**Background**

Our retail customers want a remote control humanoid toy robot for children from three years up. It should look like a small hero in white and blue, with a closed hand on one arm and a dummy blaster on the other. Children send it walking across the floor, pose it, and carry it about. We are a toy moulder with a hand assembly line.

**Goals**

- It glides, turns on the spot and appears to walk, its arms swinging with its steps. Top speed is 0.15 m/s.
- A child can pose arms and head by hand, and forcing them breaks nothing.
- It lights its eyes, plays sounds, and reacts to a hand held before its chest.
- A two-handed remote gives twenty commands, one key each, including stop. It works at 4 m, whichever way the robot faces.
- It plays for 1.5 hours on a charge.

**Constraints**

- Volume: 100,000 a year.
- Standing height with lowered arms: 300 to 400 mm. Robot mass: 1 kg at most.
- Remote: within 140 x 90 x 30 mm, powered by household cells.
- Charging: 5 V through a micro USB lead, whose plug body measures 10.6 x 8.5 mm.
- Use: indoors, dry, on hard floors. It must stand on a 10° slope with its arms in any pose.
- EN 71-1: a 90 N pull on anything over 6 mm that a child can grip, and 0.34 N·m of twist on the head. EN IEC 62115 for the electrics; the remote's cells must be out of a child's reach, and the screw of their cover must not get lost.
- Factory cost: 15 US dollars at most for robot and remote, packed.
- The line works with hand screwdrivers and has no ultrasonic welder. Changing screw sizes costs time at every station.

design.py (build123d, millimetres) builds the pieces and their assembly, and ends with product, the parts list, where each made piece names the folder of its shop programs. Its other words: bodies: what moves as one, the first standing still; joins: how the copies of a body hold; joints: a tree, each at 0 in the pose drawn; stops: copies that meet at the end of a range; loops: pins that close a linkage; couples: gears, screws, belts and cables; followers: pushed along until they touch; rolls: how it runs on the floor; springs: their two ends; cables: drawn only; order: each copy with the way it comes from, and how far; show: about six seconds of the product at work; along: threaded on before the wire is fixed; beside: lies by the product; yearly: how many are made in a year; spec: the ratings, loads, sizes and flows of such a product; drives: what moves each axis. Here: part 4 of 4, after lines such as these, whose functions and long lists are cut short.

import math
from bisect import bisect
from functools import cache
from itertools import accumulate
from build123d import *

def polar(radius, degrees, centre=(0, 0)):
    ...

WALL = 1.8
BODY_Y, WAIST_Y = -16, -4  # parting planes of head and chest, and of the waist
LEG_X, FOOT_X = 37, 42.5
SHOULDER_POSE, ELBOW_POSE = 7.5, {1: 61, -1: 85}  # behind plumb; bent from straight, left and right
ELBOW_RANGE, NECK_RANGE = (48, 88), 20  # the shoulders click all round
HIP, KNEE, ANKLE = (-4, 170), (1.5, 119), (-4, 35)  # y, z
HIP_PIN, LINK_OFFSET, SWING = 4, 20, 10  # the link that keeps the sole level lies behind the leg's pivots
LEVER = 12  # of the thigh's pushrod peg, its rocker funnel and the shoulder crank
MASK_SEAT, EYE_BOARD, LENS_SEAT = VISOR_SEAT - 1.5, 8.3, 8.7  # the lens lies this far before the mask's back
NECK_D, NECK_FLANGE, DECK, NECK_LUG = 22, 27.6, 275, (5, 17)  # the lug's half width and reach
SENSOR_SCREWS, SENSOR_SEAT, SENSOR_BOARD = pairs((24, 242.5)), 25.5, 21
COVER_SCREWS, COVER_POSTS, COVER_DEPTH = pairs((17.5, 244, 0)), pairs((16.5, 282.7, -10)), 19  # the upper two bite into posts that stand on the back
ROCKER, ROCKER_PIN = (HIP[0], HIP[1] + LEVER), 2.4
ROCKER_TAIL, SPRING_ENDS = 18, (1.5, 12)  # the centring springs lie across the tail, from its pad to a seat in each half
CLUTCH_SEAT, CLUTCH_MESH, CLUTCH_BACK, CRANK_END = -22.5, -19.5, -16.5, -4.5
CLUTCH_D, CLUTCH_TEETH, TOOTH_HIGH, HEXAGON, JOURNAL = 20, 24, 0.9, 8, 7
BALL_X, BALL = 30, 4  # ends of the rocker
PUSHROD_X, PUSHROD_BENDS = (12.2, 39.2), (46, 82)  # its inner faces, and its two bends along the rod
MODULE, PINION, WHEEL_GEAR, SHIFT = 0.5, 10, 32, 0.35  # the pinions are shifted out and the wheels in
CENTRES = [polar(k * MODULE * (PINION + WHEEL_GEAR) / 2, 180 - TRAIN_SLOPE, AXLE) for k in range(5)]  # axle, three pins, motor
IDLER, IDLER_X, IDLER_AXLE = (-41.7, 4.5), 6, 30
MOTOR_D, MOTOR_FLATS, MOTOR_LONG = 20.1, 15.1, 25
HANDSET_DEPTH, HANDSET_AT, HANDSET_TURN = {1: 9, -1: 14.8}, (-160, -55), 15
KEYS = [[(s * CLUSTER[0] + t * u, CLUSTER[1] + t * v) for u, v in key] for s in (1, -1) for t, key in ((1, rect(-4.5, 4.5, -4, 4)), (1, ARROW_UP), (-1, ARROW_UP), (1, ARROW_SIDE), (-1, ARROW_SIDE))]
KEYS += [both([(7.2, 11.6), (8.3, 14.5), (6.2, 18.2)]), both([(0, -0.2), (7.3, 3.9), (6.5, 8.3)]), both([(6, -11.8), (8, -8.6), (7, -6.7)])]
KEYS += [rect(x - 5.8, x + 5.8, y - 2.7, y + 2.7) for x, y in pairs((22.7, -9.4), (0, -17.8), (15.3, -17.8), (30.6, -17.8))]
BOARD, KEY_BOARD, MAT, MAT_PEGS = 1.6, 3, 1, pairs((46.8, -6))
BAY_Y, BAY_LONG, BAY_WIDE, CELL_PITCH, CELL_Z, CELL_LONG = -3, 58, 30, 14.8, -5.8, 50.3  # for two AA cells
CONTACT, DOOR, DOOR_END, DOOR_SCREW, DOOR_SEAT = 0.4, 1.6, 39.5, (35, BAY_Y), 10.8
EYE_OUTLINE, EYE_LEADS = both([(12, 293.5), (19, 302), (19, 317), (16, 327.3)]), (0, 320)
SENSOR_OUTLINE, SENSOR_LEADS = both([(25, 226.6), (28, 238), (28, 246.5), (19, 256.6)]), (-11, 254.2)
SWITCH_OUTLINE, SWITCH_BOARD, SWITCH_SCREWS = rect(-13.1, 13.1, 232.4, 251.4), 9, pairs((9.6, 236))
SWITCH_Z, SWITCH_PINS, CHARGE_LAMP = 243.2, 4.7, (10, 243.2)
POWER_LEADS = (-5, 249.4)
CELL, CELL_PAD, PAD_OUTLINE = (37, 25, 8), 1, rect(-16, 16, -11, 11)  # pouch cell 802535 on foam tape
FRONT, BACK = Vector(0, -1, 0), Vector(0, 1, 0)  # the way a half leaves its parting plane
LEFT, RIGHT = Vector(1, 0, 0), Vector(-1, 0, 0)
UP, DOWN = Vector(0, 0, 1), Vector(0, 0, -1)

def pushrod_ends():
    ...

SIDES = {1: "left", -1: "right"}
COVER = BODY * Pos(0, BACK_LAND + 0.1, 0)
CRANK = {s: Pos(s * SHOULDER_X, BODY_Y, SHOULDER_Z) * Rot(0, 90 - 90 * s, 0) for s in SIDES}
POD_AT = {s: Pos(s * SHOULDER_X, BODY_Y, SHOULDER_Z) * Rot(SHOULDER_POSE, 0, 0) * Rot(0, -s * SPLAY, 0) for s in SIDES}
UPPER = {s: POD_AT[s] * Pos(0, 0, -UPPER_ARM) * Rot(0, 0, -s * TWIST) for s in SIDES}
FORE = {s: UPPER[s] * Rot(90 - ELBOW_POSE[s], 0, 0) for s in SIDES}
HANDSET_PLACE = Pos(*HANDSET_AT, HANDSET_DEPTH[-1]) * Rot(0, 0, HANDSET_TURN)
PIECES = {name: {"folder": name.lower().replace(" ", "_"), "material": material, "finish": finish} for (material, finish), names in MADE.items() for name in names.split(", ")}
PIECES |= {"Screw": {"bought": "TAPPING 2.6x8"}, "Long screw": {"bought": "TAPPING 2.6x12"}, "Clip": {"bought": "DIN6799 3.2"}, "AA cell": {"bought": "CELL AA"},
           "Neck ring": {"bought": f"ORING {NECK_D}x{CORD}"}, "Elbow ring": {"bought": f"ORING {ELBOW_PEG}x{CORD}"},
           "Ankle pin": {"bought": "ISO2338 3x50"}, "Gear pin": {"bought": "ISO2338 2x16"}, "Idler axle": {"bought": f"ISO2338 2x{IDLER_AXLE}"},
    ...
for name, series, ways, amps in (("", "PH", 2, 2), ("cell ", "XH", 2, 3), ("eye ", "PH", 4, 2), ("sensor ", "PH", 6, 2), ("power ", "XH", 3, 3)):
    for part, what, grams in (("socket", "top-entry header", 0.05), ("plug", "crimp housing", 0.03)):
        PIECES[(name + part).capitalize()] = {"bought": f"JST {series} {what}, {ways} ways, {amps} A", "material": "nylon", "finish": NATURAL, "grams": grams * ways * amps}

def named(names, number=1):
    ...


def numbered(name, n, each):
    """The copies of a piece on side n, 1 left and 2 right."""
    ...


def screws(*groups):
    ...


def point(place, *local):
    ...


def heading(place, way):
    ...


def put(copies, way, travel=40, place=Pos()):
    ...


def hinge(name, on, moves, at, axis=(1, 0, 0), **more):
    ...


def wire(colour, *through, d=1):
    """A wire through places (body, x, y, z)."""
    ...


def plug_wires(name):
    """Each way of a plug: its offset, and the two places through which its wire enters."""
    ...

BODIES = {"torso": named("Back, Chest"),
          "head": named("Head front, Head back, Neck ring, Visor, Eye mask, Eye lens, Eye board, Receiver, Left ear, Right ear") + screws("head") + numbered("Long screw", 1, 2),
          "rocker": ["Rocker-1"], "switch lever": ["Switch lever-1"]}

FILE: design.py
JOINS = [["Throat-1", "Chest-1", "glue"], ["Collar-1", "Back-1", "glue"], ["Eye lens-1", "Eye mask-1", "glue"], ["Left ear-1", "Head front-1", "glue"], ["Right ear-1", "Head front-1", "glue"],
         ["Speaker-1", "Back cover-1", "glue"], ["Receiver-1", "Eye board-1", "solder"], ["Insert-1", "Handset back-1", "press"], ["Retaining washer-1", "Door screw-1", "press"],
         *(["Key mat-1", pill, "overmould"] for pill in numbered("Carbon pill", 1, len(KEYS))),
         ["Cell pad-1", "Back-1", "glue"], ["Lithium cell-1", "Cell pad-1", "glue"], ["Power switch-1", "Switch board-1", "solder"], ["Key panel-1", "Handset front-1", "glue"],
         ["Link pin-1", "Pelvis left-1", "press"], ["Clip-1", "Hip shaft-1", "snap"],
         *([contact, "Key board-1", "solder"] for contact in numbered("Contact", 1, 4)), ["Cell spring-1", "Contact-3", "solder"], ["Cell spring-2", "Contact-2", "solder"]]
for socket, plug in zip(numbered("Socket", 1, 3) + named("Eye socket, Sensor socket, Power socket, Cell socket"), numbered("Plug", 1, 3) + named("Eye plug, Sensor plug, Power plug, Cell plug")):
    JOINS += [[socket, "Main board-1", "solder"], [plug, socket, "press"]]  # a plug holds by its contacts and a friction latch, and pulls out
JOINTS = [hinge("neck", "torso", "head", (0, BODY_Y, DECK), (0, 0, 1), range=[-NECK_RANGE, NECK_RANGE], holds_by=["Neck ring-1", "Chest-1"]),
          hinge("rocker", "torso", "rocker", (0, *ROCKER), (0, 0, 1)),
          {"name": "power", "type": "slide", "on": "torso", "moves": "switch lever", "at": point(COVER, 0, SWITCH_BOARD + 4, SWITCH_Z), "axis": [-1, 0, 0], "range": [0, 4]}]
LOOPS, COUPLES, FOLLOWERS, DRIVES, LIMB_STEPS, CABLES = [], [], [], [], [], []
SPRINGS = [{"copy": f"Centring spring-{n}", **{end: [body, [s * x, ROCKER[0] + ROCKER_TAIL, ROCKER[1]]] for end, body, x in zip(("from", "to"), ("rocker", "torso"), SPRING_ENDS)}} for n, s in enumerate(SIDES, 1)]
STOPS = [{"joint": joint, "at": s * end, "between": named(pair)} for joint, end, pair in (("left hip", SWING, "Left thigh cover, Link pin"), ("neck", NECK_RANGE, "Head back, Back")) for s in SIDES]

for n, (s, side) in enumerate(SIDES.items(), 1):
    Side, arm = side.capitalize(), "Fist arm" if s > 0 else "Gun arm"
    leg, foot, link, rod_body, crank, disc, shoulder, forearm = (f"{side} {body}" for body in ("leg", "foot", "link", "pushrod", "crank", "clutch", "arm", "forearm"))
    gears, wheels, tyres, idlers = numbered("Compound gear", n, 3), numbered("Wheel", n, 2), numbered("Tyre", n, 2), numbered("Idler", n, 2)
    rings, (top, bottom) = numbered("Elbow ring", n, 2), named(f"{arm} top, {arm} bottom")
    BODIES |= {leg: named(f"{Side} thigh, {Side} thigh cover, {Side} hip cover, {Side} shin, {Side} shin cover") + named("Knee disc, Knee ring", n) + screws(f"{side} thigh", f"{side} shin"),
               foot: named(f"{Side} foot, {Side} foot cover, {Side} sole") + named("Left heel plate, Right heel plate, Gear case, Gear lid, Motor, Capacitor, Idler axle", n)
               + numbered("Ankle pin", n, 2) + numbered("Gear pin", n, 3) + screws(f"{side} foot", f"{side} sole", f"{side} gearbox"),
               link: named("Leg link", n), rod_body: named("Pushrod", n),
               crank: named("Crank, Clutch plate, Washer", n) + screws(f"{side} clutch"), disc: named("Clutch disc", n),
               shoulder: named(f"{Side} pod front, {Side} pod back") + named("Shoulder cap, Upper arm, Upper arm cover", n) + rings + screws(f"{side} pod", f"{side} upper arm"),
               forearm: [top, bottom] + screws(f"{side} forearm") + (named("Fist, Palm") + screws("fist") if s > 0 else ["Twin barrel-1"]),
               f"{side} wheels": named("Axle, Axle gear", n) + wheels + tyres, f"{side} rotor": named("Motor shaft, Pinion", n),
               **{f"{side} gear {k}": [gear] for k, gear in enumerate(gears, 1)}, **{f"{side} idler {k}": [idler] for k, idler in enumerate(idlers, 1)}}
    JOINS += [[f"{Side} hip cover-1", f"{Side} thigh-1", "snap"], [f"Capacitor-{n}", f"Motor-{n}", "solder"], [f"Knee disc-{n}", f"{Side} shin-1", "glue"], [f"Knee ring-{n}", f"{Side} shin cover-1", "glue"],
              [f"Shoulder cap-{n}", f"{Side} pod front-1", "glue"], [f"Pinion-{n}", f"Motor shaft-{n}", "press"], [f"Axle gear-{n}", f"Axle-{n}", "press"],
              *([plate, f"{Side} foot{half_name}-1", "glue"] for plate, half_name in zip(named("Left heel plate, Right heel plate", n)[::s], ("", " cover"))),
              *([wheel, f"Axle-{n}", "press"] for wheel in wheels), *([tyre, wheel, "snap"] for tyre, wheel in zip(tyres, wheels))]
    x, (low, high), centre = s * LEG_X, pushrod_ends(), point(CRANK[s], 0, 0, 0)
    JOINTS += [hinge(f"{side} hip", "torso", leg, (x, *HIP), **({"range": [-SWING, SWING], "holds_by": "load"} if s > 0 else {})),
               hinge(f"{side} ankle", leg, foot, (x, *ANKLE)), hinge(link, "torso", link, (x, HIP[0] + LINK_OFFSET, HIP[1])),
               hinge(rod_body, leg, rod_body, (s * (PUSHROD_X[0] + 1.5), low.Y, low.Z)), hinge(crank, "torso", crank, centre),
               hinge(f"{side} shoulder", crank, shoulder, centre, holds_by=named("Clutch disc, Clutch plate", n)),
               {"name": disc, "type": "slide", "on": shoulder, "moves": disc, "at": centre, "axis": [s, 0, 0], "range": [0, TOOTH_HIGH]},
               hinge(f"{side} elbow", shoulder, forearm, point(UPPER[s], 0, 0, 0), heading(UPPER[s], RIGHT), range=[a - ELBOW_POSE[s] for a in ELBOW_RANGE], holds_by=[rings[0], top]),
               *(hinge(f"{side} {body}", foot, f"{side} {body}", (s * FOOT_X, *c)) for body, c in zip(("wheels", "gear 1", "gear 2", "gear 3", "rotor"), CENTRES)),
               *(hinge(f"{side} idler {k}", foot, f"{side} idler {k}", (s * FOOT_X + t * (IDLER_X + 2.5), *IDLER)) for k, t in enumerate(SIDES, 1))]
    LOOPS += [{"between": [link, foot], "at": [x, ANKLE[0] + LINK_OFFSET, ANKLE[1]], "axis": [1, 0, 0]},
              {"between": [rod_body, crank], "at": [s * (PUSHROD_X[1] + 1.5), high.Y, high.Z], "axis": [1, 0, 0]},
              {"between": [leg, "rocker"], "type": "slot", "along": list(Vector(-s * LEVER, 0, BALL_X).normalized()), "at": [s * BALL_X, *ROCKER], "axis": [0, 0, 1]}]
    train = list(zip(("wheels", "gear 1", "gear 2", "gear 3", "rotor"), [f"Axle gear-{n}", *gears, f"Pinion-{n}"]))
    COUPLES += [{"follows": f"{side} {fast}", "drive": f"{side} {slow}", "ratio": -WHEEL_GEAR / PINION, "between": [small, large]} for (slow, large), (fast, small) in zip(train, train[1:])]
    FOLLOWERS.append({"joint": disc, "between": named("Clutch disc, Clutch plate", n), "toward": -1})
    SPRINGS.append({"copy": f"Clutch spring-{n}", "from": [disc, point(CRANK[s], CLUTCH_BACK, 0, 0)], "to": [crank, point(CRANK[s], CRANK_END, 0, 0)]})
    # Through 104.9 : 1 the motor gives 0.15 m/s; the peak is its stall on 3.7 V behind bridge, shunt and fuse, 0.8 A. On a floor the tyres skid at 0.02 N m
    DRIVES.append({"joint": f"{side} wheels", "by": named("Motor, Motor shaft", n), "rated": 0.048, "peak": 0.11, "speed": 720})

    inner, outer, opened = RIGHT * s, LEFT * s, UPPER[s] * Rot(90 - ELBOW_POSE[1], 0, 0)
    LIMB_STEPS += [
        {"group": f"{side} motor", "steps": [{"put": named("Motor, Motor shaft", n)}, put(named("Capacitor", n), RIGHT)]},
        {"group": f"{side} axle", "steps": [{"put": named("Axle", n)}, put(named("Axle gear", n), LEFT)]},
        *({"group": wheel, "steps": [{"put": [wheel]}, put([tyre], LEFT * t)]} for wheel, tyre, t in zip(wheels, tyres, SIDES)),
        {"group": f"{side} gearbox", "steps": [{"put": named("Gear case", n)}, put([f"@{side} motor"], RIGHT), put(named("Pinion", n), LEFT), put(numbered("Gear pin", n, 3), LEFT), *(put([gear], LEFT) for gear in gears[::-1]),
                                               put([f"@{side} axle"], LEFT, 60), put(named("Gear lid", n), LEFT), put(screws(f"{side} gearbox"), LEFT), *(put([f"@{wheel}"], LEFT * t) for wheel, t in zip(wheels, SIDES))]},
        {"group": f"{side} idlers", "steps": [{"put": named("Idler axle", n)}, *(put([idler], LEFT * t) for idler, t in zip(idlers, SIDES))]},
        {"group": f"{side} sole", "steps": [{"put": named(f"{Side} sole")}, put([f"@{side} idlers"], UP)]},
        # A leg is stacked on its outer halves. The motor's lead is laid into them, and its plug is passed through the thigh cover's window before the inner halves go on
        {"group": leg, "steps": [{"put": named(f"{Side} foot")}, put(numbered("Ankle pin", n, 2), inner, 60), put(named(f"{Side} shin"), inner, 60), put(named(f"{Side} thigh"), inner, 60),
                                 put([f"@{side} gearbox"], inner, 70), put(named("Leg link", n), inner, 60),
                                 *(step for link_name in ("thigh", "shin", "foot") for step in (put(named(f"{Side} {link_name} cover"), inner, 60), put(screws(f"{side} {link_name}"), inner))),
                                 put([f"@{side} sole"], DOWN), put(screws(f"{side} sole"), DOWN), put(named("Knee disc", n), outer), put(named("Knee ring", n), inner),
                                 put(named("Left heel plate", n), LEFT), put(named("Right heel plate", n), RIGHT)]},
        {"group": f"{side} clutch", "steps": [{"put": named("Crank", n)}, *(put([copy], outer) for copy in named("Clutch plate, Clutch disc, Clutch spring, Washer", n) + screws(f"{side} clutch"))]},
        {"group": f"{side} upper arm", "steps": [{"put": named("Upper arm", n)}, put(named("Upper arm cover", n), RIGHT, 40, UPPER[s]), put(screws(f"{side} upper arm"), RIGHT, 40, UPPER[s]),
                                                 *(put([o_ring], LEFT * t, 10, UPPER[s]) for o_ring, t in zip(rings, SIDES))]},
        *([{"group": "fist", "steps": [{"put": ["Fist-1"]}, put(["Palm-1"], RIGHT, 40, FORE[s]), put(screws("fist"), RIGHT, 40, FORE[s])]}] if s > 0 else []),
        {"group": shoulder, "steps": [{"put": named(f"{Side} pod front")}, put([f"@{side} upper arm", f"@{side} clutch"], BACK, 50, POD_AT[s]), put(named(f"{Side} pod back"), BACK, 50, POD_AT[s]),
                                      put(screws(f"{side} pod"), BACK, 40, POD_AT[s]), put(named("Shoulder cap", n), FRONT, 20, POD_AT[s]),
                                      {"put": [top], "path": [heading(opened, move) for move in (UP * 3.4, UP * 1.7 + FRONT * 2.8, FRONT * 60)], **({"turn": {"at": point(opened, 0, 0, 0), "axis": heading(opened, LEFT), "angle": ELBOW_POSE[s] - ELBOW_POSE[1]}} if s < 0 else {})},
                                      put(["@fist" if s > 0 else "Twin barrel-1"], DOWN, 50, FORE[s]), put([bottom], DOWN, 50, FORE[s]), put(screws(f"{side} forearm"), DOWN, 40, FORE[s])]}]

    lead = s * FOOT_X - MOTOR_LONG - 2.6
    for (u, plug), colour, t in zip(plug_wires(f"{side} motor"), ("red", "black"), SIDES):
        start = [(foot, lead, CENTRES[4][0], CENTRES[4][1] + t * 6.6)] + [(foot, lead - 0.4, -2.5, 14), (foot, lead, -2.2, 22.5)] * (t < 0)
        rise = [(s * 6.5, -7.6, 165.6), (s * 5.5, -9.2, 173), (s * 5.5, -10.6, 182), (s * 4.5, -8, 193), (s * 1.8, -7, 208), (s * 1.8 - 3, -8, 234), (plug[0][1] - u + 6, -16 + s, 252), (plug[0][1] - u + 1, -13, 263)]
        CABLES.append(wire(colour, *start, (foot, lead + 4.5, -8 - t * 1.5, 29), (foot, x - 7, -17.5 - t * 0.6, 30), (leg, x - t * 0.6, -14.6, 35), (leg, x - t * 0.6, -12, 46), (leg, x - t * 0.6, -7.5, 80), (leg, x - t * 0.6, -7.5, KNEE[1]),
                           (leg, s * 34, -5 + t * 0.6, 150), (leg, s * 22, HIP[0] + s * t * 0.6, 162.8), ("torso", s * 13, HIP[0] + s * t * 0.6, 162.8), *(("torso", a + u * 0.6, b, c) for a, b, c in rise), *plug))


def harness(name, places, spread=1, d=0.8, colours=("red", "black", "yellow", "white", "green", "blue")):
    """The wires of one plug, side by side through places (body, x, y, z)."""
    return [wire(colour, *((body, x + u * spread, y, z) for body, x, y, z in places), *plug, d=d) for (u, plug), colour in zip(plug_wires(name), colours)]


def in_torso(*places):
    return [("torso", *p) for p in places]


def sag(x):
    """The bottom of a service loop, from back to front."""
    return [(x, *polar(5.5, -45 * k, (-19.4, 223))) for k in range(5)]


# The leads of chest and back cover hang in loops of 60 in the waist, so that each is plugged in, or lifted off, with room for a hand
board_back, basket = point(COVER, 0, SWITCH_BOARD - BOARD, 0)[1], point(COVER, 0, COVER_DEPTH - WALL - 4.5, 0)[1]
CABLES += harness("eye", [("head", EYE_LEADS[0], BODY_Y - EYE_BOARD + BOARD, EYE_LEADS[1]), ("head", 0, BODY_Y + 1, 318), ("head", 0, BODY_Y + 6, 303), ("head", 0, BODY_Y, 284),
                          *in_torso((2, BODY_Y - 2, 271), (9, BODY_Y - 8, 260), (12.5, BODY_Y - 3, 252), (12.5, BODY_Y + 4, 257), (12.5, BODY_Y + 7, 264))])
CABLES += harness("sensor", in_torso((SENSOR_LEADS[0], BODY_Y - SENSOR_BOARD + BOARD, SENSOR_LEADS[1]), (-10.5, -29, 252.5), (-8, -24, 243), *sag(-4.2)[::-1], (-4.2, -15, 230), (-4.2, -19, 246), (-3, -17, 260), (-2, -10, 265.5)))
CABLES += harness("power", in_torso((-POWER_LEADS[0], board_back, POWER_LEADS[1]), (5, 20, 247.5), (4.5, 9, 244), (4.5, -2, 242), (4.8, -12, 231), *sag(4.8), (3, -20, 237), (-6, -13, 243.5), (-15.5, -11, 244.5)), 1.25, 1.2, ("black", "orange", "red"))
CABLES += harness("speaker", in_torso((6, basket, 255.3), (10, basket - 1.6, 253.6), (14.3, basket - 2.8, 251.8), (14.6, board_back - 1, 249.8), (11, 21, 247.5), (10.5, 9, 244), (10.5, -2, 242),
                                      (9.3, -12, 231), *sag(9.3), (12, -20, 237), (19, -11, 244)), 0.5)
CABLES += [wire(colour, *in_torso((-CELL[0] / 2, 24.4 - u, 260.5), (-20.6, 24.4 - u, 256.5), (-18.6, 24.4 - u, 252), (-14.2, 24.4 - u, 249.2), (plug[1][1] - 4.2, 24.3 - u * 0.8, 247), (plug[1][1] - 0.8, 21.9, 245.4)), plug[1], d=1.2) for (u, plug), colour in zip(plug_wires("cell"), ("red", "black"))]

ORDER = [*LIMB_STEPS,
         {"group": "eye board", "steps": [{"put": ["Eye board-1"]}, put(["Receiver-1"], FRONT)]},
         {"group": "head", "steps": [{"put": ["Head front-1"]}, put(["Visor-1"], BACK), {"group": "eyes", "steps": [{"put": ["Eye mask-1"]}, put(["Eye lens-1"], BACK)]}, put(["@eyes"], BACK), put(["@eye board"], BACK),
                                     put(numbered("Long screw", 1, 2), BACK), put(["Head back-1"], BACK, 50), put(screws("head"), BACK), {"put": ["Neck ring-1"], "in_place": "opened"}, put(["Left ear-1"], LEFT), put(["Right ear-1"], RIGHT)]},
         {"group": "belly", "steps": [{"put": ["Waist front-1"]}, put(["Belly plate-1"], FRONT), put(screws("belly"), BACK)]},
         {"group": "chest", "steps": [{"put": ["Chest-1"]}, put(["Throat-1"], FRONT), put(["Chest lens-1"], BACK), put(["Sensor holder-1"], BACK), put(["Sensor board-1"], BACK), put(numbered("Long screw", 2, 2), BACK)]},
         {"group": "main board", "steps": [{"put": ["Main board-1"]}, put(named("Eye socket, Sensor socket, Power socket") + numbered("Socket", 1, 3), FRONT), put(["Cell socket-1"], BACK)]},
         {"group": "switch board", "steps": [{"put": ["Switch board-1"]}, put(named("Power switch, Switch lever"), BACK)]},
         {"group": "back cover", "steps": [{"put": ["Back cover-1"]}, put(["Speaker-1"], FRONT), put(["@switch board"], FRONT), put(screws("switch board"), FRONT)]},
         # The cover's two plugs go through the back's window and the main board's notch, and into their sockets from the open front
         {"group": "back", "steps": [{"put": ["Back-1"]}, put(["Collar-1"], FRONT, 60), put(["@main board"], FRONT, 50), put(screws("main board"), FRONT), put(["Waist back-1"], FRONT, 50), put(screws("waist back"), FRONT),
                                     put(["Cell pad-1"], BACK), put(["Lithium cell-1"], BACK), put(["Cell plug-1"], BACK), put(["@back cover"], BACK), put(screws("back cover"), BACK), put(["Power plug-1", "Plug-3"], FRONT)]},
         {"group": "left pelvis", "steps": [{"put": ["Pelvis left-1"]}, put(["Link pin-1"], LEFT, 70)]},
         # The hips are stacked on the left leg, which lies on its side; each motor's plug is passed through its half of the pelvis while that is still open.
         # The right leg slides along the hip shaft, and meets link pin, rocker's ball, link's eye and pushrod one after another
         {"put": ["@left leg"]}, put(["Hip shaft-1"], LEFT, 120), put(["Left hip cover-1"], LEFT, 15), put(["@left pelvis"], RIGHT, 110),
         put(["Pushrod-1"], RIGHT, 100), put(["Centring spring-1"], RIGHT, 70), put(["Rocker-1"], RIGHT, 90), put(["Centring spring-2"], RIGHT, 60), put(["Pushrod-2"], RIGHT, 60), put(["Pelvis right-1"], RIGHT, 70), put(screws("pelvis"), RIGHT, 60),
         put(["@right leg"], RIGHT, 70), put(["Clip-1"], UP, 6), put(["Right hip cover-1"], RIGHT, 15),
         # Standing on its feet, it gets its waist and then one arm after the other, each screwed fast before the next; the head hangs on the back's deck by its two flanges
         put(["@back"], BACK, 80), put(numbered("Plug", 1, 2), FRONT), put(["@belly"], FRONT, 70), put(screws("waist"), BACK, 60),
         *(step for n, (s, side) in enumerate(SIDES.items(), 1) for step in ({"put": [f"@{side} arm"], "path": [[7 * s, 0, 0], [0, -90, 0]]}, put(named("Bearing cap", n), FRONT), put(screws(f"{side} cap"), FRONT))),
         put(["@head"], FRONT, 80), put(named("Eye plug, Sensor plug"), FRONT), put(["@chest"], FRONT, 120), put(screws("chest"), BACK, 60), put(["Handle-1"], BACK), put(screws("handle"), BACK),
         *({"group": f"spring contact {n}", "steps": [{"put": [contact]}, put([f"Cell spring-{n}"], way, 10, HANDSET_PLACE)]} for n, contact, way in ((1, "Contact-3", LEFT), (2, "Contact-2", RIGHT))),
         {"group": "key board", "steps": [{"put": ["Key board-1"]}, put(["Contact-1", "Contact-4", "@spring contact 1", "@spring contact 2"], DOWN, 25)]},
         {"group": "key mat", "steps": [{"put": ["Key mat-1"]}, put(numbered("Carbon pill", 1, len(KEYS)), DOWN, 5)]},
         # The retaining washer lies in its seat; the door's screw is first driven through it, and keeps it from then on
         {"group": "handset", "steps": [{"put": ["Handset back-1"]}, put(["Insert-1"], DOWN), put(["@key board"], UP), put(["@key mat"], UP), put(["Handset front-1"], UP),
                                        put(["Key panel-1"], UP), put(screws("handset"), DOWN), put(numbered("AA cell", 1, 2), DOWN), put(["Retaining washer-1"], DOWN),
                                        {"put": ["Battery door-1"], "turn": {"at": point(HANDSET_PLACE, -DOOR_END, BAY_Y, -HANDSET_DEPTH[-1]), "axis": heading(HANDSET_PLACE, BACK), "angle": 8},
                                         "path": [heading(HANDSET_PLACE, move) for move in (LEFT * 3 + DOWN * 0.4, DOWN * 30)]}, put(["Door screw-1"], DOWN)]},
         put(["@handset"], UP)]

STRIDE = round((HIP[1] - ANKLE[1]) * 2 * math.sin(math.radians(SWING)))
product = {
    "name": "Remote-controlled walking toy robot",
    "yearly": 100000,
    "pieces": PIECES, "bodies": BODIES, "joins": JOINS, "joints": JOINTS, "stops": STOPS, "loops": LOOPS, "couples": COUPLES, "followers": FOLLOWERS, "springs": SPRINGS, "drives": DRIVES,
    # Cell, 3.7 V and 3 A: its XH plug of 3 A goes to the main board and a resettable fuse of 2 A. Three wires on an XH plug of 3 A go to the switch board, where a USB socket of 5 V charges it at 0.29 A and the slide switch cuts all loads.
    # VBAT, 3.7 V and 2.2 A at most: a bridge of four transistors, whose legs are interlocked, feeds each foot's motor (0.93 A at stall on a full cell, 100 nF across it) by its own pair and PH plug of 2 A; a PAM8302 feeds the speaker's pair.
    # Each motor has a shunt, by which the controller stops it after a second of stall, and a resettable fuse that trips at 0.7 A. A 5.1 V zener takes what the motors generate when the robot is pushed along.
    # 3.0 V and 60 mA from the main board's regulator: controller, sound memory, four wires through the neck to the eyes and the handset's receiver, six to the gesture sensor and chest lamp.
    # Handset, 3 V from two AA cells: contacts soldered into the key board. Its stop key ends any move. There are no brakes or encoders.
    "cables": CABLES,
    "order": ORDER,
    "beside": ["Handset back-1"],
    "rolls": {"along": [0, -1, 0], "wheels": [[f"{side} {body}", copy] for n, side in enumerate(SIDES.values(), 1) for body, copy in zip(("wheels", "idler 1", "idler 2"), numbered("Tyre", n, 2)[:1] + numbered("Idler", n, 2))]},
    "show": [{"move": {"power": 4}, "seconds": 0.3}, {"light": True, "move": {"neck": NECK_RANGE}, "seconds": 0.5},
             *({"move": {"left hip": swing, "roll": STRIDE * k, "neck": 0}, "seconds": 0.7} for k, swing in enumerate((-SWING, SWING, -SWING, SWING), 1)),
             {"move": {"left hip": 0, "right shoulder": -45, "right elbow": -30, "left shoulder": -60, "left elbow": 20, "neck": -NECK_RANGE}, "seconds": 1},
             {"move": {"roll": 0, "right shoulder": 0, "right elbow": 0, "left shoulder": 0, "left elbow": 0, "neck": 0}, "seconds": 1.4}],
    "spec": {"grams": 925, "volts": 3.7, "run_hours": 1.5,  # estimate: 825 g for the robot and 100 g for the handset with its cells
             "loads": [{"on": "Handle-1", "newtons": 90, "way": [0, 0, 1]}, {"joint": "neck", "newton_metres": 0.34}]},  # the tension and torque tests of EN 71-1
}
